Mountain rescue teams lose hours searching gullies and avalanche ground on foot. They need an electric quadcopter that one person carries to the start in a case, sends ahead with a camera or a drop load, and turns round quickly with a fresh battery. It flies in rain, lands on rough ground beside people, and must sense obstacles on every side. Its crew must be able to stop all drives from the aircraft or from the ground even if the autopilot has failed, but one broken wire in that stop circuit must not bring it down.

The teams already own chargers for six-cell lithium packs. Their loads hang underneath on M4 screws at 40 mm pitch and plug into an M12 twelve-pole socket to IEC 61076-2-101.

We are a small aircraft firm with our own machining, printing and assembly. Suppliers near us cast, mould, weld, form sheet, lay up composites, wind motors and build electronics.

| Need | Target or limit |
|---|---|
| Yearly volume | 40 |
| Payload | 3.5 kg |
| Hover without payload, near sea level | 0.53 h (32 min) |
| Power in that hover | 540 W |
| Supply | 21.6 V |
| Mass ready to fly, without payload | 6.5 kg at most |
| Full thrust, near sea level | at least 1.8 times the weight with payload |
| Width over turning rotors | 1.3 m at most |
| Packed in its case | 650 x 650 x 200 mm at most |
| Clear height under the load's mounting face | at least 220 mm |
| Landing with full payload | 1 m/s without damage |
| Battery change | in gloves, without tools |

The designer's answer:

**Rotors first, because they set the frame**

I budget 5.95 kg ready to fly: 1.4 kg of battery, 0.87 kg of motors and 3.68 kg for the rest. With payload that is 9.45 kg, or 93 N.

A 20 inch propeller, 513 mm across, sweeps 0.207 m². At 14.6 N each the ideal power is 14.6^1.5 / √(2 x 1.225 x 0.207) = 78 W. Four rotors at an overall efficiency of 0.6 take about 522 W. An 18 inch set would take 20/18 of that, some 580 W, and with 20 W of electronics miss the hover target by 60 W. So I take 20 inch on a 775 mm motor diagonal, although torque grows with diameter. The discs pass each other with about 32 mm between them, and the whole measures 1,282 mm over opposite tips, of the 1,300 allowed.

The motors drive directly, at 340 rpm/V. In loaded hover each gives 23.2 N at 3,600 rpm. That needs 157 W ideal, or 224 W at the shaft with a figure of merit of 0.7, so 0.59 N m against 0.66 rated. I want 46 N at 5,100 rpm for climbing and gusts. The same sum gives 1.17 N m against a peak of 1.22. That takes a stator 10 mm high; one of 9 mm would stop at 1.1. At 0.028 N m per ampere the peak is 44 A, and the controllers carry 60 A.

**Fitting the case without hinged arms**

Folding arms would pack smallest, but each needs a hinge at its most loaded section, and any give there lowers the arm's natural frequency. The case doesn't ask for it. With blades that fold inward along the arms, and legs that unscrew, the aircraft packs to 617 x 617 x 167 mm, measured over pods, antennas and strobe. So the arms are fixed.

A blade of 20 g with its centre about 0.11 m out pulls 700 N at 5,400 rpm. Each blade therefore turns on a steel bush between a milled 7075 hub and a 2.5 mm hub plate, so the M3 pivot screw is held at both ends. A wave washer gives the drag that keeps a parked blade in place.

**Arms that don't sing**

In hover the rotors turn at 48 to 60 Hz, and the arms must not resonate there. A 28 x 24 mm aluminium tube has I = 13,900 mm⁴. With 273 mm free from clamp to motor and some 0.58 kg at its end, it comes to 79 Hz on a rigid root. Allowing for leg and pod, I estimate 68 Hz. A 1 mm wall would bring that to about 51 Hz, inside the band. Strength is no issue in flight: 46 N x 273 mm over 992 mm³ is 13 MPa, or 39 at a pin's hole, of some 95 in fatigue.

Carbon tube would save about 50 g an arm, in all some 26 W in hover. I stay with 6061 because the mass limit is kept without it, though the hover power isn't, and because it takes a reamed hole for the steel dowel that stops the arm turning.

Each tube is held in a split aluminium clamp, milled in two halves, that ties belly and deck together. The two plates, 50 mm apart, then share the arm's bending as push and pull. They are 2 mm phenolic laminate, drilled and routed: half the weight of aluminium, and no screen to the radios. The wall between them is one PA12 piece, sintered, because it combines four arm sockets, three service bays and eight sensor housings. At 40 a year no mould for that would pay. The bay covers, pods, hood and battery carrier are sintered for the same reason. The eight sensors in the wall all look sideways, so the left bay's cover carries a box with two more, one looking up and one down. It stands 29 mm out, clear of the discs and outside the belly, so that the lower one sees past the load.

The motor doesn't sit on nylon. Its 5 mm aluminium seat is screwed to four metal sleeves in the pod, so the screws clamp metal only. The controller lies below on a finned aluminium cover, which comes off without freeing the motor.

**Keeping the belly free**

Legs on the body would stand round the load. I put them on the arms, just inboard of the pods, splayed 20 degrees. The load's mounting face then lies 243 mm over the ground. It consists of two rails screwed through the belly into the clamps, so 34 N of payload hangs on the arm roots and not on the plate.

The price is that the arms take the landing. At 1 m/s, 9.45 kg brings 4.7 J. I estimate 20 N m at a leg's root, still to be tested, which means about 215 N at the foot. Where the 10 x 8 mm leg leaves its ferrule, 18.3 N m of that remain, and it sees 18,300 / 58 = 316 MPa. That calls for 7075, since 6061 would yield. The arm sees 215 N x 305 mm / 992 mm³ = 66 MPa.

The leg brackets are milled from 6061. I estimate 39 MPa at their inner corner, and 54 MPa if the foot is forced inward. Sintered nylon would yield there at some 45 MPa; this alloy holds to about 240. It costs 17 g a bracket.

**A battery that slides**

A pack under the belly, 45 mm high before its housing, would cut the load's height below 220 mm. It goes on the deck, under a fixed hood. Eighteen 21700 cells, six in series and three in parallel, give 21.6 V and 15 Ah, or 324 Wh. The pack lies in a carrier that slides out backward on acetal rails after one thumb latch is pressed. Two fingers pull on wings beside the thumb.

The rear propeller discs reach to about 16 mm from the centre line, so a hand at the carrier is within their sweep. The arming button must be off for a change. It lies 3 mm under its cover's face, where nothing flat can press it.

**Power, stop and leads**

At full thrust the pack gives about 145 A. It goes through a shrouded anti-spark socket (200 A peak) and two XT90 connectors (90 A peak each) to one power board. Transistors there feed four XT60 outlets. They open only when two parallel stop loops have both been open for 0.17 s. Each loop passes one pole of the button and one output of a separate receiver. Either device stops the drives without the autopilot, while one broken wire in a loop does nothing.

Arm leads run inside the tubes, with 35 mm of slack. The battery leads are 130 mm long, so the deck lifts 60 mm while still plugged in. Motors, controllers, blades, battery, autopilot, radios, camera and sensors are bought.

Foam gaskets squeezed by 30% seal plates and bays, an O-ring seals each arm, and the belly has four drains. The hood can't be sealed round a sliding carrier, so water that enters leaves by two scuppers at its foot.

**Building and servicing it**

Clamp saddles, radios, power board and autopilot go on the belly plate first, then gasket and wall. The arms are built aside, slid through their sockets, capped and plugged in. The deck comes complete with rails, hood and battery socket. Bay covers, legs, propellers and battery follow. A damaged leg unscrews by hand. For an arm, the deck comes off.

**Check against the brief**

- Payload, 3.5 kg: met on paper with a charged pack. Full thrust is 4 x 46 N, 2.0 times the loaded weight against 1.8. But 5,100 rpm takes 5,100 / 340 = 15.0 V before losses, so thrust may still fall as the pack nears empty; to be tested on a thrust stand down to the lowest charge.
- Hover power: 522 W for the rotors and some 20 W for the electronics, 542 against 540. Narrowly missed on paper, to be tested, and missed by more with some 0.3 kg of parachute and pull rod: 542 + 3 x 13 = 581 W. To meet it, 41 / 13 x 0.1 = 0.32 kg would have to come off elsewhere; carbon arms would give 0.2 kg of that. Loaded hover then takes 0.59 x 9.75/9.45 = 0.61 N m against 0.66 rated, too close to call on an assumed figure of merit, so the motors' heating has to be tested. Full thrust is 1.9 times that weight.
- Hover time: 0.53 h uses about 287 of 324 Wh, or 308 with parachute and pull rod. Met on paper without them, to be tested; not shown with them, as 5% is too little on an estimated power, so mass must come off or the pack grow.
- Supply, 21.6 V: met, 6 x 3.6 V. The pack suits six-cell chargers, but a lead from its blade connector to the teams' own isn't in the model yet.
- Mass: 5.95 kg against 6.5, or 6.25 with parachute and pull rod, an estimate to be weighed.
- Width: met, 1,282 mm. Packed size: met, 617 x 617 x 167 mm, which leaves 16 mm a side for the case's wall and padding; the pull rod must come off for packing, and room for the parachute has still to be found.
- Height under the load's mounting face: met, 243 mm, though three antennas near the belly's edge hang 52 mm below that face. Load screws and plug: met, M4 threads at 40 mm and an M12 socket with 12 poles.
- Landing at 1 m/s: not shown. The 20 N m is an estimate; if two opposite legs took on rough ground what four share, a leg would see √2 x 316 = 447 MPa of some 500. That has to be worked out, and the leg thickened if need be, before the drop test. By the estimate the bracket sees at worst 54 MPa of some 240. The pod's half of the sleeve above it is nylon: 20 N m over the 19 mm from its screws to the sleeve's edge pulls 1,050 N, and 1,050 / (2 x 13 x 2) = 20 MPa, of some 45.
- Battery change: no tools needed; gloves to be tested.
- Obstacle sensing: one sensor every 45 degrees round the body, one looking up and one looking down; gaps between beams to be tested, echoes from pods and legs close beside four of them, and the lower one's view past each load. Rain: to be tested.
- Stop without the autopilot: from the ground met by the circuit, to be tested on the bench. At the aircraft missed once the rotors turn, because the button lies between two discs; the receiver is then the safer way. A pull rod must reach out past the rear discs, lock the carrier and, when turned and then drawn, open both stop loops. Its linkage and its lock have to be worked out; that neither shaking nor a branch can free it has to be tested.
- Volume, 40 a year: met; of the pieces we make, only the rubber feet need a mould.

Some weak spots stay open. At 2,500 m the air has 78% of its density, so hover drops to about 28 minutes and the thrust ratio to about 1.5. Loaded hover there turns at 60 / √0.78 = 68 Hz, right on the arms' estimated resonance, so they need a stiffer tube before release. A hard climb, up to 85 Hz, passes through the arms' resonance, so the first aircraft needs a tap test. One catch alone holds the battery until the pull rod is added, and its contacts are live in their last millimetres. A quadcopter that loses a motor, or a supply lead in one arm, comes down. It works near people, so it needs a parachute with its own trigger, which also stops the drives. Near the ground that can't open in time, so nobody may stand under the aircraft. Nor is landing beside people shown to be safe: open blades turn 0.35 m over the ground, and the width limit leaves 9 mm a side for guards. A wider limit or a distance to keep has to be agreed with you. Each 100 g of parachute costs some 13 W in hover, which with the pull rod takes it further past 540 W, to about 581 W: would you accept that?

The model that follows has neither pull rod nor parachute yet. We can't release it before both are in and tested.

design.py (build123d, millimetres) builds the pieces and their assembly, and ends with product, the parts list, where each made piece names the folder of its shop programs. Its other words: bodies: what moves as one, the first standing still; joins: how the copies of a body hold; joints: a tree, each at 0 in the pose drawn; stops: copies that meet at the end of a range; springs: their two ends; cables: drawn only; order: each copy with the way it comes from, and how far; show: about six seconds of the product at work; carries: the load of its use; yearly: how many are made in a year; spec: the ratings, loads, sizes and flows of such a product; drives: what moves each axis; tools: tool points with their payload; balances: it walks, flies, swims or balances. Part 1 of 4:

FILE: design.py
"""Search and rescue quadcopter: 775 mm motor diagonal, 20 inch folding propellers, six-cell battery in a sliding carrier."""

import math
from functools import cache

from build123d import *


def sin(degrees):
    return math.sin(math.radians(degrees))


def cos(degrees):
    return math.cos(math.radians(degrees))


def tan(degrees):
    return math.tan(math.radians(degrees))


def corners(x, y):
    """The four places (+-x, +-y)."""
    return [(x, y), (-x, y), (-x, -y), (x, -y)]


def turned(x, y, degrees):
    return x * cos(degrees) - y * sin(degrees), x * sin(degrees) + y * cos(degrees)


# ---------------------------------------------------------------- sizes
# Heights in the body count from the belly's underside, in the hood from the deck's top.
# Body and hood: x to the nose, y to the left. Wall and clamps: x along an arm.

# Skeleton
DIAGONAL = 775
DIHEDRAL = 4
ARM_Z = 18.5  # where the four arms' axes meet
NOSE = 225  # the nose's heading
ARMS = (0, 90, 180, 270)
ARM_NAMES = ("rear left", "rear right", "front right", "front left")
PROPELLER_ANGLES = (94, 92, 90, 94)

# Holes
M2_CLEAR, M3_CLOSE, M3_CLEAR, M4_CLEAR = 2.4, 3.2, 3.4, 4.5
LEAD_IN = 0.5
WASHER = (7, 0.5)  # M3
INSERT_D, INSERT_L, INSERT_HOLE = 4, 4, 5.5
UNIT_THREAD = 7  # depth of the M3 holes in bought housings
GROMMET_HOLE = 8  # passes a four-way JST GH plug
GROMMET_NECK, GROMMET_FLANGE = 8.8, (10.4, 1)  # the deck's hole squeezes the neck's rubber by 12%
ROUND_LEAD_D, TWIN_CORE_D, TWIN_PITCH = 2, 1, 1.1  # the leads that the deck's grommets close on; pitch in diameters

# Plates, gaskets and standoffs
PLATE_T, PLATE_HALF = 2, 119
CORNER_AT = 49  # centre of the corner radii of plates and wall
BODY_H = 52
DECK_Z = BODY_H - PLATE_T
GASKET_T, GASKET_GAP, GASKET_W = 2, 1.4, 3
STANDOFF_AT = (112.5, 55.5)
STANDOFF_D, STANDOFF_THREAD = 6, 8
STANDOFF_L = DECK_Z - PLATE_T

# Wall
WALL_HALF = 125
TOP_CHAMFER, BOTTOM_CHAMFER = (6.5, 4.7), (2.5, 4)  # high, wide
WALL_T, LEDGE_T, LUG_D = 2.5, 3.3, 10
PRINT_PLAY, PRINT_FIT = 0.3, 0.4  # a side where a sintered piece slides; in all where it locates or is bonded
SOCKET_D, SOCKET_FROM, SOCKET_TO = 32, 118, 154
SEAL_X, SEAL_CORD, SEAL_GROOVE, SEAL_COLLAR_D = 121, 2.5, (2, 3.4), 37  # O-ring round each arm; groove: deep, wide
BAYS_AT = ((146, 0), (143, 90), (143, -90))  # face and heading: nose, left, right
BAY_Z = 24
BAY_OPENING, BAY_R, LIP_H, ROOM_DIAGONAL = (60, 30), 4, 4, 140
COVER_W, COVER_H, COVER_T, COVER_SCREWS = 82, 42, 2, (36, 15.5)
VENT_AT, VENT_D, VENT_L = (-27, 139), 5, 7
HOUSING, HOUSING_Z, HOUSING_FRONT, HOUSING_RECESS, HOUSING_NOTCH = 30, 25, 3.5, 1.5, 14
HOUSINGS = ((143, -41, 0), (135.6, 50.6, 45))  # x, y and heading of the two sensor faces beside each arm
SENSOR, SENSOR_PORT = (18, 24, 11), (6, 2.5)
SENSOR_LENSES = ((5.5, 8), (-5, 10))  # height, diameter
SENSOR_SCREWS = ((-6.5, 0.6), (6.5, 0.6))
SENSOR_GASKET_T, SENSOR_GASKET_GAP, SENSOR_GASKET_W = 1, 0.7, 1.5
SENSOR_BOX, COVER_SENSOR_AT = (44, 26, 27), (12, 14.5)  # on the left cover: the box's inside; its two sensors' places, aside and out

# Arm tube and its clamp
TUBE_D = 28
TUBE_BORE, TUBE_FROM, TUBE_L = 24, 80, 272  # the 2 mm wall keeps the arm's modes above a loaded hover's 60 Hz
SUPPLY_LEAD_D, SUPPLY_LEAD_Z, SIGNAL_LEAD_D, SIGNAL_LEAD_Z = 3.4, -2.5, 1.6, 1  # where an arm's leads pass its grommet and enter the pod
TUBE_GROMMET_L, TUBE_GROMMET_T, TUBE_GROMMET_GRIP = 6, 1.5, 1.4  # the bore squeezes its rubber by 12%
CLAMP_FROM, CLAMP_L, CLAMP_W = 83.5, 32, 44
CLAMP_X = CLAMP_FROM + CLAMP_L / 2
CLAMP_EAR, CLAMP_WAIST, CLAMP_STEP, CLAMP_FOOT = 7, 29, 16, 14
SADDLE_TOP, CAP_BOTTOM = 24, 27
CLAMP_SCREWS = (10, 18.5)
TIE_SCREWS = (91, 111)
DOWEL_X, DOWEL_D, DOWEL_L, DOWEL_HOLE = 101, 4, 16, 3.97
TUBE_HOLE_D = DOWEL_D + 0.02  # reamed
DECK_WASHER, DECK_WASHER_BORE = (11, 2), 4.3

# Motor pod: x from the motor's axis, z from the tube's
SEAT_H, SEAT_D, SEAT_T = 14, 52, 5
POD_S = (DIAGONAL / 2 + SEAT_H * sin(DIHEDRAL)) / cos(DIHEDRAL)
POD_R, POD_BOTTOM = 34, -13
POD_OUTLINE = ((30, POD_BOTTOM), (POD_R, -9), (POD_R, 5), (28, SEAT_H))
POD_LUG, POD_LUG_AT = (6, 5, 7), (0, -31, 4)
POD_BOLTS, POD_COLUMN, POD_WEB = (13, 18), 9, 3
SEAT_SLEEVE_D, SEAT_SLEEVE_L, SEAT_SLEEVE_FLANGE = 5, 10.5, (7, 1)  # the seat's screws clamp metal only
SEAT_SLEEVE_Z = SEAT_H - SEAT_T - SEAT_SLEEVE_L
POD_COVER_D, POD_COVER_T, POD_COVER_Z = 54, 2, -11.5
POD_COVER_SCREWS, POD_COVER_BOSS = [(0, 22.5), (0, -22.5)], (8, 7)
FINS, FIN_T, FIN_H = ((4.5, 40), (9, 36), (13.5, 28)), 1.4, 4  # y and length
DRAIN_AT, DRAIN_D = (-26.5, 0), 8  # at the pod's lowest point, half in its cover; too wide for water to stand up to the cable way
SLEEVE_D, SLEEVE_FROM, SLEEVE_SPLIT, SLEEVE_FLARE = 32, -80, -54.5, -46
SLEEVE_GAP = 0.4  # the screws squeeze the tube by this much, and then come tight on the flanges
SLEEVE_SCREWS, SLEEVE_SCREW_Y, SLEEVE_BOSS = (-74, -59), 19.5, 8
SLEEVE_BOSS_TOP, SLEEVE_BOSS_BOTTOM, SLEEVE_FLANGE_Y = 8, -11, 21
SLEEVE_COLLAR_D, SLEEVE_COLLAR_L = 33, 8
CABLE_WAY, CABLE_WAY_Z = (18, 10, 3), 0.5  # passes an XT60 plug
POD_PIN_X, POD_PIN_L, POD_PIN_BOSS, POD_PIN_Z = -47, 6, 9, -18.5
LAMP_AT, LAMP_DIP, LAMP_D, LAMP_L, LAMP_BOSS = (34, -10), 30, 8, 5, (21, 13)
CONTROLLER, CONTROLLER_R, CONTROLLER_SCREW_X, THERMAL_PAD_T = (44, 28, 5), 5, 14, 0.5
CONTROLLER_Z = POD_COVER_Z + POD_COVER_T + THERMAL_PAD_T
PHASE_X, PHASE_PITCH, PHASE_LEAD_D, PHASE_SLOT, GROMMET_T = 20, 4, 2.4, (14, 6), 0.8
PHASE_GROMMET_GRIP = 0.8  # the slot squeezes its rubber by 12%
PHASE_LOOP_AT, PHASE_LOOPS = (0, 1, 2.4), (7.6, 11.2, 14.8)  # the phase leads' slack: centre and radii
LAMP_SOCKET = (-11, 11.3, -1.8)
SEAT_POCKETS, SEAT_POCKET_DEPTH, SEAT_CHAMFER = {14: [(0, 0)], 9: [(-18, 0), (0, 18), (0, -18)]}, 3.8, 0.6  # blind, so that the seat roofs the controller
SEAT_CORD, SEAT_GROOVE = 2, (1.55, 2.8)  # O-ring round the seat; groove: deep, wide

# Motor, from its seat
MOTOR_D, MOTOR_H, MOTOR_BASE_H, MOTOR_BAND = 54, 27.5, 7.5, (8, 21.5)
MOTOR_BOLTS = corners(15 * cos(45), 15 * sin(45))  # four M3 on a 30 mm circle
MOTOR_FLOOR, MOTOR_DRAINS, MOTOR_DRAIN_W = 2, (150, 210), 8  # rain leaves the base on its low side, over the pod's top
MOTOR_SLOTS, MOTOR_MAGNETS = 24, 28
STATOR_D, STATOR_Z, STATOR_H, BEARING_TUBE_D = 46, 9.5, 10, 17
BEARING, BEARING_Z = (6, 13, 5), (1.5, 15.5)  # 686
HUB_SCREW_X, PILOT_D, PILOT_H = 6, 4, 3  # propeller seat: two M3 at 12 mm, 4 mm pilot

# Folding propeller
PROPELLER_D, PIVOT_X, FOLD, STOWED = 513, 19, 95, 80
HUB_D, HUB_FLATS, HUB_ARM_W, HUB_ARM_T = 24, 22, 11, 4.5
ROOT_W, ROOT_T, ROOT_L, BLADE_WASHER_T = 15, 4, 19, 0.5
BLADE_WASHER, WAVE_T, WAVE_FREE, WAVE_DRAWN = (5.3, 10), 0.2, 0.9, 0.7
BLADE_EYE = 5
BUSH_BORE, BUSH_D, BUSH_L = 3.1, BLADE_EYE - 0.1, ROOT_T + 2 * BLADE_WASHER_T
HUB_H = HUB_ARM_T + BUSH_L
HUB_PLATE_W, HUB_PLATE_END, HUB_PLATE_T = 18, 13, 2.5
BLADE_L = PROPELLER_D / 2 - PIVOT_X
# from the pivot, leading edge, trailing edge, pitch angle, thickness, camber in hundredths of the chord
BLADE_NECK = ((9, 6.8, -6.8, 0, 2.6, 0), (15, 9, -10, 5, 3.2, 2), (27, 11, -17, 10, 3.6, 4), (40, 12, -27, 12, 3.8, 5.5))
BLADE_SPAN = (BLADE_NECK[-1], (125, 10, -18, 10, 2.6, 5.5), (BLADE_L, 8, -9, 7, 1.4, 5.5))

# Leg: depths along it from the tube's axis
LEG_X, LEG_SPLAY, LEG_D = -72, 20, 10
NECK_D, NECK_ROOT_D, NECK_FROM, NECK_END, NECK_WEB = 24, 26, 6, 32, 3
LEG_FLANGE_D, LEG_FLANGE_T = 26, 3
LEG_BUSH_D, LEG_BUSH_L, LEG_BUSH_HEAD = 14, 11, (18, 3, 3)  # its hexagon head lies in a milled pocket under the arm; head: across flats, high, corner radius
LEG_BORE, STUD_D, STUD_L = 8, 8, 15
LOCK_CORD, LOCK_SEAT = 1.5, (12, 1.2)  # the O-ring that keeps a leg from shaking loose; seat: across, deep
LEG_PILOT_D, LEG_PILOT_L = LOCK_SEAT[0] - 0.1, LEG_FLANGE_T - LOCK_SEAT[1]  # the bush centres the flange and is the floor of that seat
COLLAR_D, COLLAR_T, FERRULE_L, FERRULE_CONE, FERRULE_DEPTH = 22, 7, 20, (17, 13), 16
LEG_FROM, LEG_L = NECK_END + LEG_FLANGE_T + FERRULE_L - FERRULE_DEPTH, 264
FOOT_D, FOOT_L, FOOT_TIP_R, FOOT_SOLE, FOOT_WAIST = 25, 33, 6, 7, 16
FOOT_RIBS, FOOT_GROOVE = (7.5, 11, 14.5, 18, 21.5, 25), 2
FOOT_CORE_D = 13  # deep grooves keep the foot light, and the leg's modes above the rotor's speed
FOOT_END = LEG_FROM + LEG_L + FOOT_SOLE
BELLY_Z = (FOOT_END - FOOT_TIP_R) * cos(LEG_SPLAY) + FOOT_TIP_R - ARM_Z - (POD_S + LEG_X) * sin(DIHEDRAL)

# Battery hood, rails, carrier and latch
HOOD_H = 50
HOOD_T, HOOD_ROOF, HOOD_FRONT_T = 2, 2.5, 3.2
HOOD_FOOT, HOOD_TOP = (-117, 109, 49), (-114, 102, 39)  # rear, front, half width
HOOD_SPLIT = -109  # the carrier's end cap lies behind this
BAND, BAND_PROUD = (-54, 54), 1.5
CORNER_RIB, CORNER_RIB_PROUD = (1.5, 11), 0.5  # from and to, counted from the hood's ends
PANELS, PANEL_HALF, PANEL_DEPTH, PANEL_R = ((48, 97), (-54, 46), (HOOD_SPLIT - 4, -56)), 31, 0.8, 2.5
FRONT_PANEL, FRONT_PANEL_HALF = (6, 38), (42, 36)  # its lower and upper edge over the lenses' middle, and their half widths
PLINTH_H, PLINTH_PROUD = 3, 1
SCUPPER_H = 2  # rain that gets in under the end cap leaves on both sides, ahead of the rails
PAD_Y, PAD_W, PAD_H, SIDE_PLATE_Z, SIDE_PLATE_T = 51.5, 86, 45.5, 23.5, 2.5
RAIL_L, RAIL_H, RAIL_SHELF, RAIL_INNER, RAIL_GUIDE, HOOD_LIP = 208, 4, 2, 39.6, 41.5, 2.5
RAIL_X, RAIL_OUTER = HOOD_SPLIT + RAIL_L / 2, HOOD_FOOT[2] + PLINTH_PROUD / 2  # the rails carry the plinth on along both sides
MOUTH_L, MOUTH_FLARE, MOUTH_DROP, MOUTH_LIFT = 8, 2, 1, 1.5  # the lead-in of rails and hood: long, aside, down, up
RAIL_SCREWS, RAIL_SCREW_Y, TAPPING_PILOT = (-92, -20, 20, 92), 44.2, 2.3
PACK, PACK_Z, PACK_CHAMFER = (207, 75, 45), 2, 2
PACK_HEAD, PACK_HEAD_Z = 11, 15  # fuse and protection board lie ahead of the cells, over and beside the socket
CELL_PITCH, CELLS_A_ROW = 21.6, 9  # 21700 cells, 21.5 x 70.5, lie across in two rows; 2.2 a side is left for bus bars and case
PACK_PLAY = (0.4, 0.5)  # to the end cap, which is its hard shoulder, and to the returns that draw it off the socket
PACK_REAR = HOOD_SPLIT + PACK_PLAY[0]
PACK_FRONT = PACK_REAR + PACK[0] - PACK_HEAD  # the face that seats on the socket
PACK_NOSE, PLUG_Z = (10, 26, 14), 13
SHROUD_PLAY = (0.15, 0.7)  # aside the shroud bears the nose before a blade touches its slot; upward the roof bears the pack first
BLADE_CONTACTS = ((-7, 8.5), (0, 10), (7, 10))  # y and length of plus, pre-charge and minus: plus closes last and overlaps by 6.9
CONTACT, CONTACT_POINT, CONTACT_SLOT, CONTACT_FUNNEL = (1.2, 8), 0.7, (1.6, 9.6), 0.6
CARRIER_FLOOR, CARRIER_WALL_H, CARRIER_T, TONGUE_T = 1.6, 28, 1.5, 1.7
CARRIER_FLOOR_END, CARRIER_FLOOR_HALF, RETURN_T, RETURN_Y = 87, 37, 3, 31.5  # the floor passes between the deck's screws
CARRIER_TRAVEL = 210
GRIP_X, GRIP_T, GRIP_HALF, GRIP_Z, CHEEK_Y = -133, 3, 23.5, (7, 29), (11, 13)  # two fingers hook behind the wings
PACK_PAD, PACK_PAD_Y, PACK_PAD_SUNK = (20, 26, 6), 24, 3.7  # squeezed to 4.1, they take up the play of pack and latch
LATCH_W, LATCH_PIVOT, LATCH_TIP, LATCH_HOOK, LATCH_T = 12, (-112, 47), -91, -98, 2.5
LATCH_RIBS, LATCH_RIB_D = (-104, -100, -96), 1.6
HOOK_DEPTH, LATCH_SWING, LATCH_PIN, LATCH_PLAY = 2.4, 15, (2, 20), 0.4
TAIL_FACE, TAIL_T, LATCH_TAIL, THUMB_PAD = -120, 3.5, 23.5, (20, 9)
LATCH_TOE, LATCH_GUARD_T = (1.5, 3), 2  # the toe rests on the guard while the carrier is out
SPRING_Z, SPRING_D, SPRING_WIRE, SPRING_COILS = 33.5, 8, 0.8, 4  # 6 N at the thumb pad moves the latch, 12 N frees it
SPRING_FITTED, SPRING_FREE, SPRING_SEAT = 10.5, 14.5, -110.5
BATTERY_SOCKET, BATTERY_SOCKET_FLANGE, BATTERY_SOCKET_SCREW_Y = (12.5, 32, 23), (21, 49, 8), 21
BATTERY_SOCKET_X, SOCKET_GASKET_W = PACK_FRONT + BATTERY_SOCKET[0] / 2, 2
LENS, LENS_PITCH, LENS_Z, WINDOW_PITCH = (27, 7, 2), 27.2, 8, 24
LIGHT_BOARD, LIGHT_BOARD_X, BOARD_T = (74, 14), 100.5, 1.6
LIGHT_SOCKET_Y = 30
DECK_GROMMETS = {"light": (93.5, LIGHT_SOCKET_Y), "puck": (-27, 88), "strobe": (-12, -80)}

# Satellite puck and strobe
SHELF_Z, SHELF_T = 23, 4
PUCK_Y, PUCK_D, PUCK_H, PUCK_CROWN, PUCK_SEAT = 93, 67, 16, 32, 44
PUCK_SCREWS = [turned(15, 0, a) for a in (90, 210, 330)]
STROBE_AT, STROBE_FOOT, STROBE_FOOT_Z = (4, -80, 42), 12, 24
STROBE_SCREWS = [(3.2, 0), (-3.2, 0)]

# Nose camera and arming button
CAMERA_BLOCK, CAMERA, CAMERA_DIP, CAMERA_AT = (52, 26, 12), (27, 26, 14), 32, (1, 9)  # at: up, out from the bay's face
CAMERA_BLOCK_UP, CAMERA_LENS_D = 2, 21
CAMERA_SCREW_X, CAMERA_SEAT_T = 9, 2
CAMERA_GASKET_D = 13
BUTTON_D = 12
BUTTON_WELL, BUTTON_WELL_DEPTH = (20, 17), 6  # across its mouth and floor: the button's top lies 3 under the cover's face
BUTTON_Z = COVER_T - BUTTON_WELL_DEPTH

# Inside
SPACER_D, LOW_SPACER, HIGH_SPACER = 6, 3, 6
POWER_BOARD, POWER_WING = (-106, 90, 31), (15, 48)  # rear, front, half width; half length, half span
LINER_T, LINER_MARGIN = 0.5, 2
POWER_Z = PLATE_T + LOW_SPACER
POWER_TOP = POWER_Z + BOARD_T
TRAY, TRAY_POSTS, TRAY_WINDOW = (114, 54), corners(52, 22), (50, 26)
BOARD_POSTS = [(x, side * y) for x, y in ((0, 39), (83, 27), (-100, 26.5)) for side in (1, -1)]
TRAY_Z = POWER_TOP + HIGH_SPACER
DAMPER, DAMPERS = (14, 14, 2), corners(37, 14)
AUTOPILOT, CUBE, AUTOPILOT_Z = (95, 45, 17), (38, 14), TRAY_Z + PLATE_T + DAMPER[2]
AUTOPILOT_PORTS = {
    "front left": (42, 16), "front right": (42, -16), "rear left": (-42, 16), "rear right": (-42, -16),
    "puck": (25, 15), "sensors": (42, 5), "radio": (25, -15),
    "power 1": (-42, 5), "power 2": (-42, -5), "payload": (-33, 0),
}
XT60_AT, XT60_PITCH, XT60_TAB = (7, 39), 7.2, (6, 6.75, 1.7)  # AMASS XT60PW; tabs: ahead, aside, long
XT90_AT, XT90_PITCH, XT90_TAB = (66, 12), 10.9, (9.4, 9.45, 1.4)  # AMASS XT90PW, two in parallel
REGULATOR_X, OUTLET_X, LANE = -67, -83, 11.5  # five regulators side by side, each with its outlet behind it
BOARD_SOCKETS = {
    **{name: (OUTLET_X, (2 - k) * LANE) for k, name in enumerate(("cut-off", "power 1", "radio", "power 2", "strobe"))},
    "payload": (-100, 0), "button A": (-91, -15), "button B": (-100, -15), "stop B": (-91, 2 * LANE), "light": (69, 26.6),
}
RADIO, RADIO_Y, RADIO_SCREW_X = (60, 30, 15), -85, 22
RECEIVER, RECEIVER_Y, RECEIVER_SCREW_X = (44, 24, 10), 85, 14
ANTENNAS, ANTENNA_L = ((14, -120), (-14, -120)), 60
CUT_OFF_ANTENNA = (-120, 24)
SMA_D, SMA_PITCH, SMA_HOLE, SMA_NUT = 6.35, 25.4 / 36, 6.5, (8, 1.6)  # SMA bulkhead, 1/4-36
PAYLOAD_SOCKET_AT, PAYLOAD_SOCKET_D, PAYLOAD_SOCKET_L, PAYLOAD_NUT = (-121, 0), 16, 10, (19, 3)  # M12 socket to IEC 61076-2-101, in a panel hole for M16 x 1.5
DRAINS, BELLY_DRAIN_D = corners(96, 36), 3
PAYLOAD_RAIL, PAYLOAD_HOLES, PAYLOAD_RAIL_Y = (144, 12, 8), (-40, 0, 40), TIE_SCREWS[0] * sin(45)
SUNK_HEAD_D, COUNTERSINK_D = 8.96, 9.2  # ISO 10642 M4: the heads lie under the mounting face

# ---------------------------------------------------------------- frames

UP = (Align.CENTER, Align.CENTER, Align.MIN)
DOWN = (Align.CENTER, Align.CENTER, Align.MAX)
FLIP = Rot(180, 0, 0)


def facing(x, y, z, heading):
    """A frame on an upright face: z out of it, y up."""
    return Plane((x, y, z), x_dir=(-sin(heading), cos(heading), 0), z_dir=(cos(heading), sin(heading), 0)).location


BODY = Pos(0, 0, BELLY_Z) * Rot(0, 0, NOSE)
HOOD = BODY * Pos(0, 0, BODY_H)
SIDES = [Pos(0, 0, BELLY_Z) * Rot(0, 0, a) for a in ARMS]
ARM_LINE = Pos(0, 0, ARM_Z) * Rot(0, -DIHEDRAL, 0)  # in a side
PODS = [side * ARM_LINE * Pos(POD_S, 0, 0) for side in SIDES]
MOTORS = [pod * Pos(0, 0, SEAT_H) for pod in PODS]
ROTORS = [motor * Rot(0, 0, a) for motor, a in zip(MOTORS, PROPELLER_ANGLES)]
PIVOTS = [rotor * Rot(0, 0, a) * Pos(PIVOT_X, 0, MOTOR_H + HUB_ARM_T) for rotor in ROTORS for a in (0, 180)]
LEG_LINE = Pos(LEG_X, 0, 0) * Rot(0, DIHEDRAL - LEG_SPLAY, 0)  # in a pod
LEGS = [pod * LEG_LINE for pod in PODS]
LAMP_FACE = Pos(LAMP_AT[0], 0, LAMP_AT[1]) * Rot(0, 90 + LAMP_DIP, 0)  # in a pod
BAY_FACES = [Rot(0, 0, a) * facing(face, 0, BAY_Z, 0) for face, a in BAYS_AT]  # in the body
SENSOR_FACES = [facing(x, y, HOUSING_Z, heading) for x, y, heading in HOUSINGS]  # in a side
COVER_SENSORS = [Pos(-side * COVER_SENSOR_AT[0], side * SENSOR_BOX[1] / 2, COVER_SENSOR_AT[1]) * Rot(-side * 90, 0, 0) for side in (1, -1)]  # in the left cover: looking up, down
CAMERA_SEAT = Pos(0, *CAMERA_AT) * Rot(CAMERA_DIP, 0, 0)  # in the nose cover
PAD_FACES = [facing(0, side * PAD_Y, SIDE_PLATE_Z, side * 90) for side in (1, -1)]  # in the hood: left, right
HOOD_SLOPE = math.degrees(math.atan2(HOOD_FOOT[1] - HOOD_TOP[1], HOOD_H))
LENS_FACE = Pos(HOOD_FOOT[1], 0, 0) * Rot(0, -HOOD_SLOPE, 0) * facing(0, 0, LENS_Z, 0)  # in the hood

# Hole patterns of the plates, in the body
STANDOFFS = [turned(STANDOFF_AT[0], side * STANDOFF_AT[1], a + 45) for a in ARMS for side in (1, -1)]
INNER_TIES, OUTER_TIES = ([turned(r, 0, a + 45) for a in ARMS] for r in TIE_SCREWS)
HOOD_SCREWS = [(RAIL_X + x, side * RAIL_SCREW_Y) for side in (1, -1) for x in RAIL_SCREWS]
SOCKET_SCREWS = [(BATTERY_SOCKET_X, side * BATTERY_SOCKET_SCREW_Y) for side in (1, -1)]
UNIT_SCREWS = [(side * x, y) for x, y in ((RADIO_SCREW_X, RADIO_Y), (RECEIVER_SCREW_X, RECEIVER_Y)) for side in (1, -1)]
DECK_HOLES = {
    M3_CLEAR: STANDOFFS + HOOD_SCREWS + SOCKET_SCREWS,
    M4_CLEAR: INNER_TIES + OUTER_TIES,
    GROMMET_HOLE: list(DECK_GROMMETS.values()),
}
DECK_WINDOW, ROUTER_R = (BATTERY_SOCKET[0] + 1, BATTERY_SOCKET[1] + 1), 2
BELLY_HOLES = {
    M3_CLEAR: STANDOFFS + TRAY_POSTS + BOARD_POSTS + UNIT_SCREWS,
    M4_CLEAR: INNER_TIES + OUTER_TIES,
    BELLY_DRAIN_D: DRAINS,
    SMA_HOLE: [*ANTENNAS, CUT_OFF_ANTENNA],
    PAYLOAD_SOCKET_D + 0.2: [PAYLOAD_SOCKET_AT],
}
XT60_PLACES = [Pos(x, y, 0) * Rot(0, 0, 0 if x > 0 else 180) for x, y in (corners(*XT60_AT)[k] for k in (1, 2, 3, 0))]  # on the power board, arm by arm
XT90_PLACES = [Pos(XT90_AT[0], side * XT90_AT[1]) for side in (1, -1)]

# ---------------------------------------------------------------- shared features


def rounded_square(half, angle=0):
    """An outline concentric with the plates'."""
    with BuildSketch() as outline:
        RectangleRounded(2 * half, 2 * half, half - CORNER_AT, rotation=angle)
    return outline.sketch


def profile(points, plane=Plane.XZ):
    with BuildSketch(plane) as outline:
        with BuildLine():
            Polyline(*points, close=True)
        make_face()
    return outline.sketch


def mirrored(half):
    """An outline from the points on its +y side."""
    return half + [(x, -y) for x, y in half[::-1]]


def slab(x, y, z, mode=Mode.ADD):
    """A block between limits."""
    with Locations((sum(x) / 2, sum(y) / 2, sum(z) / 2)):
        Box(abs(x[1] - x[0]), abs(y[1] - y[0]), abs(z[1] - z[0]), mode=mode)


def rounded_block(place, w, h, r, depth, mode=Mode.ADD):
    """A rounded rectangle extruded along the place's z."""
    with BuildSketch(Plane(place)) as outline:
        RectangleRounded(w, h, r)
    extrude(outline.sketch, amount=depth, mode=mode)


def posts(places, d, z, mode=Mode.ADD):
    """Upright cylinders at (x, y) between two heights."""
    with Locations(*[(x, y, min(z)) for x, y in places]):
        Cylinder(d / 2, abs(z[1] - z[0]), align=UP, mode=mode)


def holes(places, d, z):
    posts(places, d, z, Mode.SUBTRACT)


def webs(places, thickness, length, z, mode=Mode.ADD):
    """Upright ribs that run outward from each place, away from the z axis."""
    with Locations(*[Pos(x, y, z[0]) * Rot(0, 0, math.degrees(math.atan2(y, x))) for x, y in places]):
        Box(length, thickness, z[1] - z[0], align=(Align.MIN, Align.CENTER, Align.MIN), mode=mode)


def sink(faces, d, depth):
    """Holes into faces, against their z."""
    with Locations(*faces):
        Cylinder(d / 2, depth, align=DOWN, mode=Mode.SUBTRACT)


def lead_in(faces, d):
    """Chamfers the mouths of holes in faces."""
    with Locations(*faces):
        Cone(d / 2 - 0.1, d / 2 + LEAD_IN, LEAD_IN + 0.1, align=DOWN, mode=Mode.SUBTRACT)


def along_x(place, d, x, mode=Mode.ADD):
    """A cylinder on the place's x axis between two lengths."""
    with Locations(place * Pos(x[0], 0, 0) * Rot(0, 90, 0)):
        Cylinder(d / 2, x[1] - x[0], align=UP, mode=mode)


def ring(bore, d, h):
    with BuildPart() as part:
        Cylinder(d / 2, h, align=UP)
        Hole(bore / 2)
    return part.part


# ---------------------------------------------------------------- body


def make_deck():
    with BuildPart() as deck:
        extrude(rounded_square(PLATE_HALF, 45), amount=PLATE_T)
        for d, places in DECK_HOLES.items():
            holes(places, d, (0, PLATE_T))
        rounded_block(Pos(BATTERY_SOCKET_X, 0, 0), *DECK_WINDOW, ROUTER_R, PLATE_T, Mode.SUBTRACT)
    return deck.part


def make_belly_plate():
    with BuildPart() as belly:
        extrude(rounded_square(PLATE_HALF, 45), amount=PLATE_T)
        for d, places in BELLY_HOLES.items():
            holes(places, d, (0, PLATE_T))
    return belly.part


def make_gasket():
    with BuildPart() as gasket:
        extrude(rounded_square(PLATE_HALF), amount=GASKET_T)
        extrude(rounded_square(PLATE_HALF - GASKET_W), amount=GASKET_T, mode=Mode.SUBTRACT)
    return gasket.part


def make_bay_gasket():
    with BuildPart() as gasket:
        rounded_block(Pos(), *[size + 2 * GASKET_W for size in BAY_OPENING], BAY_R + GASKET_W, GASKET_T)
        rounded_block(Pos(), *BAY_OPENING, BAY_R, GASKET_T, Mode.SUBTRACT)
    return gasket.part


def make_sensor_gasket():
    with BuildPart() as gasket:
        for y, d in SENSOR_LENSES:
            posts([(0, y)], d + 2 * SENSOR_GASKET_W, (0, SENSOR_GASKET_T))
        fillet([e for e in gasket.edges().filter_by(Axis.Z) if abs(e.center().Y - SENSOR_SCREWS[0][1]) < 2], 0.5)
        for y, d in SENSOR_LENSES:
            holes([(0, y)], d, (0, SENSOR_GASKET_T))
    return gasket.part


def make_socket_gasket():
    with BuildPart() as gasket:
        rounded_block(Pos(), *[size + 2 * SOCKET_GASKET_W for size in DECK_WINDOW], ROUTER_R + SOCKET_GASKET_W, GASKET_T)
        rounded_block(Pos(), *DECK_WINDOW, ROUTER_R, GASKET_T, Mode.SUBTRACT)
    return gasket.part


def make_standoff():
    with BuildPart() as standoff:
        Cylinder(STANDOFF_D / 2, STANDOFF_L, align=UP)
        chamfer(standoff.edges().filter_by(GeomType.CIRCLE), 0.4)
        ends = [Pos(0, 0, STANDOFF_L), FLIP]
        sink(ends, 3, STANDOFF_THREAD)
        sink(ends, 2.5, STANDOFF_THREAD + 2)
    return standoff.part


def sensor_housing():
    """The hood of one range sensor, behind its face."""
    with BuildPart() as housing:
        rounded_block(Pos(), HOUSING, HOUSING, 3, -HOUSING)
        chamfer(housing.edges().group_by(Axis.Z)[-1], 1.2)
    return housing.part


def arm_socket():
    """The spigot round an arm, flared where it leaves the wall."""
    r = SOCKET_D / 2
    with BuildPart() as socket:
        with BuildSketch():
            with BuildLine():
                Polyline((WALL_HALF + 5, r), (SOCKET_TO - 0.5, r), (SOCKET_TO, r - 0.5), (SOCKET_TO, 0), (SOCKET_FROM, 0), (SOCKET_FROM, SEAL_COLLAR_D / 2), (WALL_HALF - 2, SEAL_COLLAR_D / 2), (WALL_HALF - 1.5, r + 1.8))
                RadiusArc((WALL_HALF - 1.5, r + 1.8), (WALL_HALF + 5, r), -14)
            make_face()
        revolve(axis=Axis.X)
    return socket.part


def make_wall():
    sides = [Rot(0, 0, a) for a in ARMS]
    bays = [Rot(0, 0, NOSE) * face for face in BAY_FACES]
    faces = [side * face for side in sides for face in SENSOR_FACES]
    lugs = [turned(x, y, NOSE) for x, y in STANDOFFS]
    recess, ledge, vent = PLATE_T + GASKET_GAP, PLATE_HALF - GASKET_W, [turned(*VENT_AT, NOSE)]
    housing, socket = sensor_housing(), arm_socket()
    with BuildPart() as room:
        extrude(rounded_square(WALL_HALF - WALL_T).moved(Pos(0, 0, recess + LEDGE_T)), amount=BODY_H - 2 * (recess + LEDGE_T) - 1)
        Box(2 * ROOM_DIAGONAL, 2 * ROOM_DIAGONAL, 2 * BODY_H, rotation=(0, 0, 45), mode=Mode.INTERSECT)
        extrude(rounded_square(ledge), amount=BODY_H)
        for z in (0, BODY_H - recess):
            extrude(rounded_square(PLATE_HALF + PRINT_PLAY).moved(Pos(0, 0, z)), amount=recess)
    with BuildPart() as wall:
        extrude(rounded_square(WALL_HALF), amount=BODY_H)
        for end, (high, wide) in ((-1, TOP_CHAMFER), (0, BOTTOM_CHAMFER)):
            face = wall.faces().sort_by(Axis.Z)[end]
            chamfer(face.edges(), wide, high, reference=face)
        # Three bays with flat faces for their covers, and eight sensor housings
        for bay in bays:
            rounded_block(bay, COVER_W, COVER_H, 1.5, -20)
            rounded_block(bay, COVER_W + 1, COVER_H + 0.4, 1.5, 5, Mode.SUBTRACT)
        with Locations(*faces):
            add(housing)
        posts(vent, VENT_D, (BAY_Z - COVER_H / 2 - VENT_L, BAY_Z - COVER_H / 2 + 1))
        add(room.part, mode=Mode.SUBTRACT)
        # Arm sockets, webbed to both ledges; lugs round the standoffs
        with Locations(*[side * ARM_LINE for side in sides]):
            add(socket)
        with Locations(*[side * Pos(ledge + 4.25, 0, BODY_H / 2) for side in sides]):
            Box(7.5, WALL_T, BODY_H - 2 * recess - 5)
        for side in sides:
            along_x(side * ARM_LINE, TUBE_D + 2 * PRINT_PLAY, (SOCKET_FROM - 4, SOCKET_TO + 1), Mode.SUBTRACT)
            along_x(side * ARM_LINE, TUBE_D + 2 * SEAL_GROOVE[0], (SEAL_X - SEAL_GROOVE[1] / 2, SEAL_X + SEAL_GROOVE[1] / 2), Mode.SUBTRACT)
        lead_in([side * ARM_LINE * facing(SOCKET_TO, 0, 0, 0) for side in sides], TUBE_D + 2 * PRINT_PLAY)
        for z in (recess, BODY_H - recess - LEDGE_T):
            posts(lugs, LUG_D, (z, z + LEDGE_T))
        holes(lugs, STANDOFF_D + 2 * PRINT_PLAY, (0, BODY_H))
        lead_in([Pos(x, y, recess) * FLIP for x, y in lugs], STANDOFF_D + 2 * PRINT_PLAY)
        for bay in bays:
            rounded_block(bay, *BAY_OPENING, BAY_R, -15, Mode.SUBTRACT)
            rounded_block(bay, *[size + 2 * GASKET_W + PRINT_FIT for size in BAY_OPENING], BAY_R + GASKET_W, -GASKET_GAP, Mode.SUBTRACT)
        sink([bay * Pos(x, y) for bay in bays for x, y in corners(*COVER_SCREWS)], INSERT_D, INSERT_HOLE)
        holes(vent, 2, (-VENT_L, BAY_Z))  # static vent of the barometers
        # Sensor pockets, open to the inside
        for face in faces:
            rounded_block(face * Pos(0, 0, -HOUSING_FRONT), SENSOR[0] + 2 * PRINT_PLAY, SENSOR[1] + 2 * PRINT_PLAY, 1, -HOUSING, Mode.SUBTRACT)
            rounded_block(face, SENSOR[0] + 3, SENSOR[1] + 1, 3, -HOUSING_RECESS, Mode.SUBTRACT)
        with Locations(*[face * Pos(0, -HOUSING / 2) for face in faces]):  # the notch that drains each recess
            Box(HOUSING_NOTCH, 6, HOUSING_RECESS, align=DOWN, mode=Mode.SUBTRACT)
        for y, d in SENSOR_LENSES:
            sink([face * Pos(0, y) for face in faces], d + PRINT_FIT, HOUSING_FRONT)
            sink([face * Pos(0, y, -HOUSING_FRONT) * FLIP for face in faces], d + 2 * SENSOR_GASKET_W + PRINT_FIT, SENSOR_GASKET_GAP)
        sink([face * Pos(x, y) for face in faces for x, y in SENSOR_SCREWS], M2_CLEAR, HOUSING_FRONT)
    return wall.part


def cover_plate(face, thickness):
    """The 82 x 42 plate that bays and hood pads share."""
    rounded_block(face, COVER_W, COVER_H, 1.5, thickness)
    sink([face * Pos(x, y, thickness) for x, y in corners(*COVER_SCREWS)], M3_CLEAR, thickness)


def cover_lip():
    """A rim that locates a cover in its bay and stiffens it against the gasket."""
    w, h = (size - 2 * PRINT_PLAY for size in BAY_OPENING)
    rounded_block(Pos(), w, h, BAY_R - PRINT_PLAY, -LIP_H)
    rounded_block(Pos(), w - 3, h - 3, BAY_R - PRINT_PLAY - 1.5, -LIP_H, Mode.SUBTRACT)


def make_left_cover():
    (w, h, depth), t = SENSOR_BOX, HOUSING_FRONT - HOUSING_RECESS
    with BuildPart() as cover:
        cover_plate(Pos(), COVER_T)
        cover_lip()
        rounded_block(Pos(0, 0, COVER_T), w + 2 * t, h + 2 * t, 2.5, depth + t - COVER_T)  # the box of the sensors that look up and down
        rounded_block(Pos(), w, h, 1, depth, Mode.SUBTRACT)
        for y, d in SENSOR_LENSES:
            sink([face * Pos(0, y, t) for face in COVER_SENSORS], d + PRINT_FIT, t)
            sink([face * Pos(0, y, 0) * FLIP for face in COVER_SENSORS], d + 2 * SENSOR_GASKET_W + PRINT_FIT, SENSOR_GASKET_GAP)
        sink([face * Pos(x, y, t) for face in COVER_SENSORS for x, y in SENSOR_SCREWS], M2_CLEAR, t)
    return cover.part


def make_right_cover():
    (mouth, floor), back = BUTTON_WELL, BUTTON_Z - COVER_T
    with BuildPart() as cover:
        cover_plate(Pos(), COVER_T)
        cover_lip()
        posts([(0, 0)], mouth + 3, (back, 0))  # the well that guards the arming button
        with Locations((0, 0, BUTTON_Z)):
            Cone(floor / 2, mouth / 2, BUTTON_WELL_DEPTH, align=UP, mode=Mode.SUBTRACT)
        holes([(0, 0)], BUTTON_D + PRINT_FIT, (back, BUTTON_Z))
    return cover.part


def make_nose_cover():
    w, h, depth = CAMERA_BLOCK
    with BuildPart() as cover:
        cover_plate(Pos(), COVER_T)
        cover_lip()
        rounded_block(Pos(0, CAMERA_BLOCK_UP, COVER_T), w, h, 2.5, depth)
        rounded_block(CAMERA_SEAT, CAMERA[0] + 2 * PRINT_PLAY, CAMERA[1] + 2 * PRINT_PLAY, 4, 20, Mode.SUBTRACT)
        rounded_block(CAMERA_SEAT * Pos(0, 0, -CAMERA_SEAT_T), CAMERA[0] - 2, 10, 2, -12, Mode.SUBTRACT)  # room for the screws' heads
        sink([CAMERA_SEAT * Pos(side * CAMERA_SCREW_X, 0) for side in (1, -1)], M2_CLEAR, CAMERA_SEAT_T)
        sink([CAMERA_SEAT], GROMMET_HOLE, CAMERA_SEAT_T)
        sink([CAMERA_SEAT], CAMERA_GASKET_D + PRINT_FIT, SENSOR_GASKET_GAP)
    return cover.part


def make_camera_gasket():
    return ring(GROMMET_HOLE, CAMERA_GASKET_D, SENSOR_GASKET_T)


# ---------------------------------------------------------------- arms


def clamp_half(split, way, back):
    """A half clamp between its split face and the plate at its back: ears, waist and foot, less the tube's seat."""
    x = (CLAMP_FROM - CLAMP_X, CLAMP_FROM + CLAMP_L - CLAMP_X)
    for width, to in ((CLAMP_W, split + way * CLAMP_EAR), (CLAMP_WAIST, split + way * CLAMP_STEP), (CLAMP_FOOT, back)):
        slab(x, (-width / 2, width / 2), (split, to))
    along_x(Pos(-CLAMP_X, 0, 0) * ARM_LINE, TUBE_D, (CLAMP_FROM - 5, CLAMP_FROM + CLAMP_L + 5), Mode.SUBTRACT)
    holes([(tie - CLAMP_X, 0) for tie in TIE_SCREWS], 4, (split, back))


def make_clamp_saddle():
    with BuildPart() as saddle:
        clamp_half(SADDLE_TOP, -1, PLATE_T)
        holes(corners(*CLAMP_SCREWS), 3, (PLATE_T, SADDLE_TOP))
    return saddle.part


def make_clamp_cap():
    with BuildPart() as cap:
        clamp_half(CAP_BOTTOM, 1, DECK_Z)
        holes(corners(*CLAMP_SCREWS), M3_CLEAR, (CAP_BOTTOM, DECK_Z))
        holes([(DOWEL_X - CLAMP_X, 0)], DOWEL_HOLE, (CAP_BOTTOM, DECK_Z))
    return cap.part


# The tube's two holes, each as a place on its axis and the way out
TUBE_HOLES = (Pos(DOWEL_X / cos(DIHEDRAL) - TUBE_FROM, 0, 0) * Rot(0, DIHEDRAL, 0), Pos(POD_S + POD_PIN_X - TUBE_FROM, 0, 0) * FLIP)


def make_arm_tube():
    with BuildPart() as tube:
        along_x(Pos(), TUBE_D, (0, TUBE_L))
        along_x(Pos(), TUBE_BORE, (0, TUBE_L), Mode.SUBTRACT)
        sink([hole * Pos(0, 0, TUBE_D) for hole in TUBE_HOLES], TUBE_HOLE_D, TUBE_D)
    return tube.part


def make_tube_grommet():
    """A slit plug that closes on the arm's three leads. Their holes are drawn as fitted, 0.3 wider than when free."""
    plug, top, end = (TUBE_BORE + TUBE_GROMMET_GRIP) / 2, TUBE_GROMMET_T, -TUBE_GROMMET_L
    with BuildPart() as grommet:
        revolve(profile([(0, top), (TUBE_D / 2, top), (TUBE_D / 2, 0), (plug, 0), (plug, end + 1), (plug - 1, end), (plug - 3, end), (plug - 3, end / 2), (0, end / 2)]), Axis.Z)
        holes([(SUPPLY_LEAD_Z, side * XT60_PITCH / 2) for side in (1, -1)], SUPPLY_LEAD_D, (end, top))
        holes([(SIGNAL_LEAD_Z, 0)], SIGNAL_LEAD_D, (end, top))
    return grommet.part


SLEEVE_BOLTS = [(x, side * SLEEVE_SCREW_Y) for x in SLEEVE_SCREWS for side in (1, -1)]


def sleeve_ears(z):
    """Four bosses on a flange along the sleeve, and the collar at its mouth."""
    along_x(Pos(), SLEEVE_COLLAR_D, (SLEEVE_FROM, SLEEVE_FROM + SLEEVE_COLLAR_L))
    posts(SLEEVE_BOLTS, SLEEVE_BOSS, z)
    slab((SLEEVE_SCREWS[0] - SLEEVE_BOSS / 2, SLEEVE_SCREWS[1] + SLEEVE_BOSS / 2), (-SLEEVE_SCREW_Y, SLEEVE_SCREW_Y), z)
    slab(SLEEVE_SCREWS, (-SLEEVE_FLANGE_Y, SLEEVE_FLANGE_Y), z)


def make_pod():
    seat, floor, tube_end = SEAT_H - SEAT_T, POD_COVER_Z + POD_COVER_T, TUBE_FROM + TUBE_L - POD_S
    low, top = (POD_COVER_D + PRINT_FIT) / 2, (SEAT_D + PRINT_FIT) / 2
    with BuildPart() as room:
        revolve(profile([(0, POD_BOTTOM - 5), (low, POD_BOTTOM - 5), (low, floor), (low - 1.7, floor), (low - 1.7, floor + 1.5), (POD_R - 2.2, -6), (POD_R - 2.2, 4), (top - 1.7, seat - 1.5),
                         (top - 1.7, seat), (top, seat), (top, SEAT_H), (MOTOR_D / 2 + 0.5, SEAT_H), (MOTOR_D / 2 + 0.5, SEAT_H + 5), (0, SEAT_H + 5)]), Axis.Z)
        for places, d, z in ((corners(*POD_BOLTS), POD_COLUMN, (SEAT_SLEEVE_Z, seat)), (POD_COVER_SCREWS, POD_COVER_BOSS[0], (floor, floor + POD_COVER_BOSS[1]))):
            holes(places, d, z)
            webs(places, POD_WEB, POD_R / 2, z, Mode.SUBTRACT)
    with BuildPart() as pod:
        revolve(profile([(0, POD_BOTTOM), *POD_OUTLINE, (0, SEAT_H)]), Axis.Z)
        fillet([e for e in pod.edges().filter_by(GeomType.CIRCLE) if abs(e.radius - POD_R) < 0.01], 4)
        along_x(Pos(), SLEEVE_D, (SLEEVE_FROM, SLEEVE_FLARE))
        for x, wide, high in ((SLEEVE_FLARE, 0, 0), (-38, 0.6, -0.1), (-31, 2.8, -0.8), (-24, 7, -3)):  # the sleeve flows into the pod
            with BuildSketch(Plane.YZ.offset(x)):
                Ellipse(SLEEVE_D / 2 + wide, SLEEVE_D / 2 + high)
        loft()
        sleeve_ears((SLEEVE_GAP / 2, SLEEVE_BOSS_TOP))
        web = [(SLEEVE_SCREWS[1], SLEEVE_SCREW_Y), (SLEEVE_SPLIT, SLEEVE_SCREW_Y - 0.5), (SLEEVE_SPLIT + 5, SLEEVE_D / 2 - 1)]  # the last ears run out into the closed sleeve
        extrude(profile(web + [(x, -y) for x, y in web[::-1]], Plane.XY.offset(SLEEVE_GAP / 2)), amount=SLEEVE_BOSS_TOP - SLEEVE_GAP / 2, dir=(0, 0, 1))
        with Locations(LAMP_FACE):
            Cone(LAMP_BOSS[0] / 2, LAMP_BOSS[1] / 2, LAMP_L + 2, align=DOWN)
        rounded_block(Pos(*POD_LUG_AT), *POD_LUG[:2], 1.5, POD_LUG[2])
        posts([(POD_PIN_X, 0)], POD_PIN_BOSS, (POD_PIN_Z, 0))
        add(room.part, mode=Mode.SUBTRACT)
        slab((SLEEVE_FROM, SLEEVE_SPLIT), (-POD_R, POD_R), (-SLEEVE_D, SLEEVE_GAP / 2), Mode.SUBTRACT)  # the leg bracket is the sleeve's lower half
        along_x(Pos(), TUBE_D, (SLEEVE_FROM, SLEEVE_SPLIT), Mode.SUBTRACT)
        along_x(Pos(), TUBE_D + PRINT_FIT, (SLEEVE_SPLIT, tube_end), Mode.SUBTRACT)
        rounded_block(facing(tube_end - 1, 0, CABLE_WAY_Z, 0), *CABLE_WAY, 14, Mode.SUBTRACT)
        holes([DRAIN_AT], DRAIN_D, (POD_BOTTOM, CABLE_WAY_Z - CABLE_WAY[1] / 2 - 1))
        holes([(0, 0)], SEAT_D + 2 * SEAT_GROOVE[0], (seat, seat + SEAT_GROOVE[1]))
        holes([(POD_PIN_X, 0)], DOWEL_D + PRINT_FIT / 2, (POD_PIN_Z, 0))
        holes(SLEEVE_BOLTS, M3_CLEAR, (0, SLEEVE_BOSS_TOP))
        holes(corners(*POD_BOLTS), SEAT_SLEEVE_D + PRINT_FIT, (SEAT_SLEEVE_Z, seat))
        holes(corners(*POD_BOLTS), SEAT_SLEEVE_FLANGE[0] + 2 * PRINT_PLAY, (floor, SEAT_SLEEVE_Z))  # the sleeves' way past the cover's ledge
        holes(POD_COVER_SCREWS, INSERT_D, (floor, floor + INSERT_HOLE))
        sink([LAMP_FACE], LAMP_D + PRINT_FIT, LAMP_L + 4)
        lead_in([facing(SLEEVE_FROM, 0, 0, 180)], TUBE_D)
        lead_in([Pos(0, 0, SEAT_H)], 2 * top)
        lead_in([Pos(0, 0, POD_BOTTOM) * FLIP], 2 * low)
    return pod.part


def make_seat_sleeve():
    bore, r, (d, t) = M3_CLOSE / 2, SEAT_SLEEVE_D / 2, SEAT_SLEEVE_FLANGE
    with BuildPart() as sleeve:
        revolve(profile([(bore, -t), (d / 2, -t), (d / 2, 0), (r, 0), (r, SEAT_SLEEVE_L - 0.3), (r - 0.3, SEAT_SLEEVE_L), (bore, SEAT_SLEEVE_L)]), Axis.Z)
    return sleeve.part

def make_motor_seat():
    with BuildPart() as seat:
        Cylinder(SEAT_D / 2, SEAT_T, align=UP)
        chamfer(seat.edges().group_by(Axis.Z)[0], SEAT_CHAMFER)  # leads it through its O-ring
        for d, places in SEAT_POCKETS.items():
            holes(places, d, (0, SEAT_POCKET_DEPTH))
        holes(MOTOR_BOLTS, M3_CLEAR, (0, SEAT_T))
        holes(corners(*POD_BOLTS), 3, (0, SEAT_T))
        with BuildSketch():
            with Locations((PHASE_X, 0)):
                SlotOverall(*PHASE_SLOT, rotation=90)
        extrude(amount=SEAT_T, mode=Mode.SUBTRACT)
    return seat.part


def make_phase_grommet():
    """A slit plug that closes on the three phase leads. Their holes are drawn as fitted, 0.3 wider than when free."""
    with BuildPart() as grommet:
        for more, z, h in ((PHASE_GROMMET_GRIP, 0, SEAT_T), (PHASE_GROMMET_GRIP + 1, -1, 1)):
            with BuildSketch(Plane.XY.offset(z)):
                SlotOverall(PHASE_SLOT[0] + more, PHASE_SLOT[1] + more, rotation=90)
            extrude(amount=h)
        chamfer(grommet.edges().group_by(Axis.Z)[-1], 0.5)
        holes([(0, n * PHASE_PITCH) for n in (-1, 0, 1)], PHASE_LEAD_D, (-1, SEAT_T))
    return grommet.part


def make_pod_cover():
    with BuildPart() as cover:
        Cylinder(POD_COVER_D / 2, POD_COVER_T, align=UP)
        for y, length in FINS:
            with Locations((0, y, 0), (0, -y, 0)):
                Box(length, FIN_T, FIN_H, align=DOWN)
        holes(POD_COVER_SCREWS + [(CONTROLLER_SCREW_X, 0), (-CONTROLLER_SCREW_X, 0)], M3_CLEAR, (0, POD_COVER_T))
        holes([DRAIN_AT], DRAIN_D, (0, POD_COVER_T))
    return cover.part


def make_thermal_pad():
    with BuildPart() as pad:
        rounded_block(Pos(), *CONTROLLER[:2], CONTROLLER_R, THERMAL_PAD_T)
        holes([(CONTROLLER_SCREW_X, 0), (-CONTROLLER_SCREW_X, 0)], M3_CLEAR, (0, THERMAL_PAD_T))
    return pad.part


def make_motor_controller():
    length, width, h = CONTROLLER
    (x, y, z), (lamp_x, lamp_y, lamp_z) = PHASE_LOOP_AT, LAMP_SOCKET
    with BuildPart() as controller:
        rounded_block(Pos(), length, width, CONTROLLER_R, h)  # heat plate and transistors
        slab((-3, 15), (-9, 9), (h, h + 2))  # processor and gate driver, potted
        for side in (1, -1):
            along_x(Pos(0, side * 5.5, h + 1.5), 6.3, (-16, -4))  # capacitors
        slab((-length / 2, -length / 2 + 4), (-7, 7), (h, h + 6))  # supply and signal sockets
        slab((x, x + 8), (y - PHASE_LOOPS[-1] - 1.8, y - PHASE_LOOPS[0] + 1.8), (h, z - CONTROLLER_Z + 1.8))  # the motor's keyed three-pole socket
        slab((lamp_x - 4, lamp_x), (lamp_y - 1.7, lamp_y + 1.7), (h, lamp_z - CONTROLLER_Z + 1.5))  # the navigation light's socket
        holes([(CONTROLLER_SCREW_X, 0), (-CONTROLLER_SCREW_X, 0)], 3, (0, 4.5))
    return controller.part


def make_navigation_light():
    with BuildPart() as light:
        Cylinder(LAMP_D / 2, LAMP_L, align=DOWN)
        Cylinder(LAMP_D / 2 + 1.5, 2, align=UP)
        fillet(light.edges().group_by(Axis.Z)[-1], 1.6)
    return light.part


# ---------------------------------------------------------------- motor, bought as one unit


def make_motor_base():
    r, tube, seat = MOTOR_D / 2, BEARING_TUBE_D / 2, BEARING[1] / 2
    step, top = BEARING_Z[0] + BEARING[2], BEARING_Z[1] + BEARING[2]
    with BuildPart() as base:
        revolve(profile([(seat, 0), (r - 1, 0), (r, 1), (r, MOTOR_BASE_H), (r - 1.2, MOTOR_BASE_H), (r - 1.2, MOTOR_FLOOR), (17.5, MOTOR_FLOOR), (17.5, 6), (tube + 1.5, 6), (tube + 1.5, STATOR_Z), (tube, STATOR_Z),
                         (tube, top), (seat, top), (seat, BEARING_Z[1]), (seat - 0.8, BEARING_Z[1]), (seat - 0.8, step), (seat, step)]), Axis.Z)
        holes(MOTOR_BOLTS, 3, (0, 6))
        with BuildSketch():
            with Locations((PHASE_X, 0)):
                SlotOverall(*[size - 2 * GROMMET_T for size in PHASE_SLOT], rotation=90)
        extrude(amount=MOTOR_FLOOR, mode=Mode.SUBTRACT)
        webs([turned(r - 6, 0, a) for a in MOTOR_DRAINS], MOTOR_DRAIN_W, 6, (0, MOTOR_FLOOR), Mode.SUBTRACT)
    return base.part


def make_motor_stator():
    with BuildPart() as stator:
        with BuildSketch(Plane.XY.offset(STATOR_Z)):
            Circle(14)
            with PolarLocations(17.5, MOTOR_SLOTS):
                Rectangle(9, 1.8)
            with PolarLocations(STATOR_D / 2 - 0.7, MOTOR_SLOTS):
                Rectangle(1.2, 4.4)
            Circle(BEARING_TUBE_D / 2, mode=Mode.SUBTRACT)
        extrude(amount=STATOR_H)
    return stator.part


def make_motor_windings():
    with BuildPart() as windings:
        with Locations((0, 0, STATOR_Z + STATOR_H / 2)):
            with PolarLocations(18, MOTOR_SLOTS):
                Box(7, 3.6, STATOR_H + 3)
                Box(8, 1.8, STATOR_H, mode=Mode.SUBTRACT)
        posts([(0, 0)], 2 * PHASE_X + 2, (STATOR_Z - 2.2, STATOR_Z - 1.2))  # the links between the coils
        holes([(0, 0)], 2 * PHASE_X - 3, (STATOR_Z - 2.2, STATOR_Z - 1.5))
        holes([(0, 0)], 28, (STATOR_Z - 2.2, STATOR_Z - 1.2))
    return windings.part


def make_motor_bearing():
    bore, d, w = BEARING
    with BuildPart() as bearing:
        revolve(profile([(bore / 2, 0), (4, 0), (4, 0.4), (5.6, 0.4), (5.6, 0), (d / 2, 0), (d / 2, w), (5.6, w), (5.6, w - 0.4), (4, w - 0.4), (4, w), (bore / 2, w)]), Axis.Z)
    return bearing.part


def make_motor_ring():
    with BuildPart() as band:
        posts([(0, 0)], MOTOR_D, MOTOR_BAND)
        holes([(0, 0)], MOTOR_D - 3.2, MOTOR_BAND)
        with Locations((0, 0, STATOR_Z + STATOR_H / 2)):
            with PolarLocations(STATOR_D / 2 + 1.7, MOTOR_MAGNETS):
                Box(2.4, 4.2, STATOR_H + 1)
    return band.part


def make_motor_bell():
    r, rim, race = MOTOR_D / 2, MOTOR_BAND[1], BEARING_Z[1] + BEARING[2]
    with BuildPart() as bell:
        revolve(profile([(3, race), (4, race), (4, race + 1.5), (10, race + 1.5), (12, rim + 2.5), (r - 1.6, rim + 2), (r - 1.6, rim), (r, rim), (r, rim + 2.5), (r - 2, rim + 4),
                         (HUB_D / 2, MOTOR_H - 1.2), (HUB_D / 2, MOTOR_H), (3, MOTOR_H)]), Axis.Z)
        holes([(HUB_SCREW_X, 0), (-HUB_SCREW_X, 0)], 3, (race, MOTOR_H))
    return bell.part


def make_motor_shaft():
    r, race = BEARING[0] / 2, BEARING_Z[1] + BEARING[2]
    with BuildPart() as shaft:  # with its retaining washer under the lower bearing
        revolve(profile([(0, 0.3), (4, 0.3), (4, BEARING_Z[0] - 0.03), (r - 0.02, BEARING_Z[0] - 0.03), (r - 0.02, race), (r, race), (r, MOTOR_H), (PILOT_D / 2 - 0.02, MOTOR_H),
                         (PILOT_D / 2 - 0.02, MOTOR_H + PILOT_H - 0.4), (PILOT_D / 2 - 0.4, MOTOR_H + PILOT_H), (0, MOTOR_H + PILOT_H)]), Axis.Z)
    return shaft.part


# ---------------------------------------------------------------- propellers

HUB_SCREWS, PIVOT_SCREWS = [(HUB_SCREW_X, 0), (-HUB_SCREW_X, 0)], [(PIVOT_X, 0), (-PIVOT_X, 0)]
HUB_FILLET = 2.5


def make_hub():
    with BuildPart() as hub:
        with BuildSketch() as plan:
            SlotCenterToCenter(2 * PIVOT_X, HUB_ARM_W)
            Circle(HUB_D / 2)
            fillet([v for v in plan.vertices() if abs(v.X) < HUB_D / 2 and abs(v.Y) > 1], HUB_FILLET)
        extrude(amount=HUB_H)
        for side in (1, -1):  # the core's flats stop the blades
            slab((side * HUB_FLATS / 2, side * 2 * PIVOT_X), (-HUB_D, HUB_D), (HUB_ARM_T, HUB_H), Mode.SUBTRACT)
        holes([(0, 0)], PILOT_D, (0, HUB_H))
        holes(HUB_SCREWS, M3_CLOSE, (0, HUB_H))
        holes(PIVOT_SCREWS, 3, (0, HUB_ARM_T))
    return hub.part
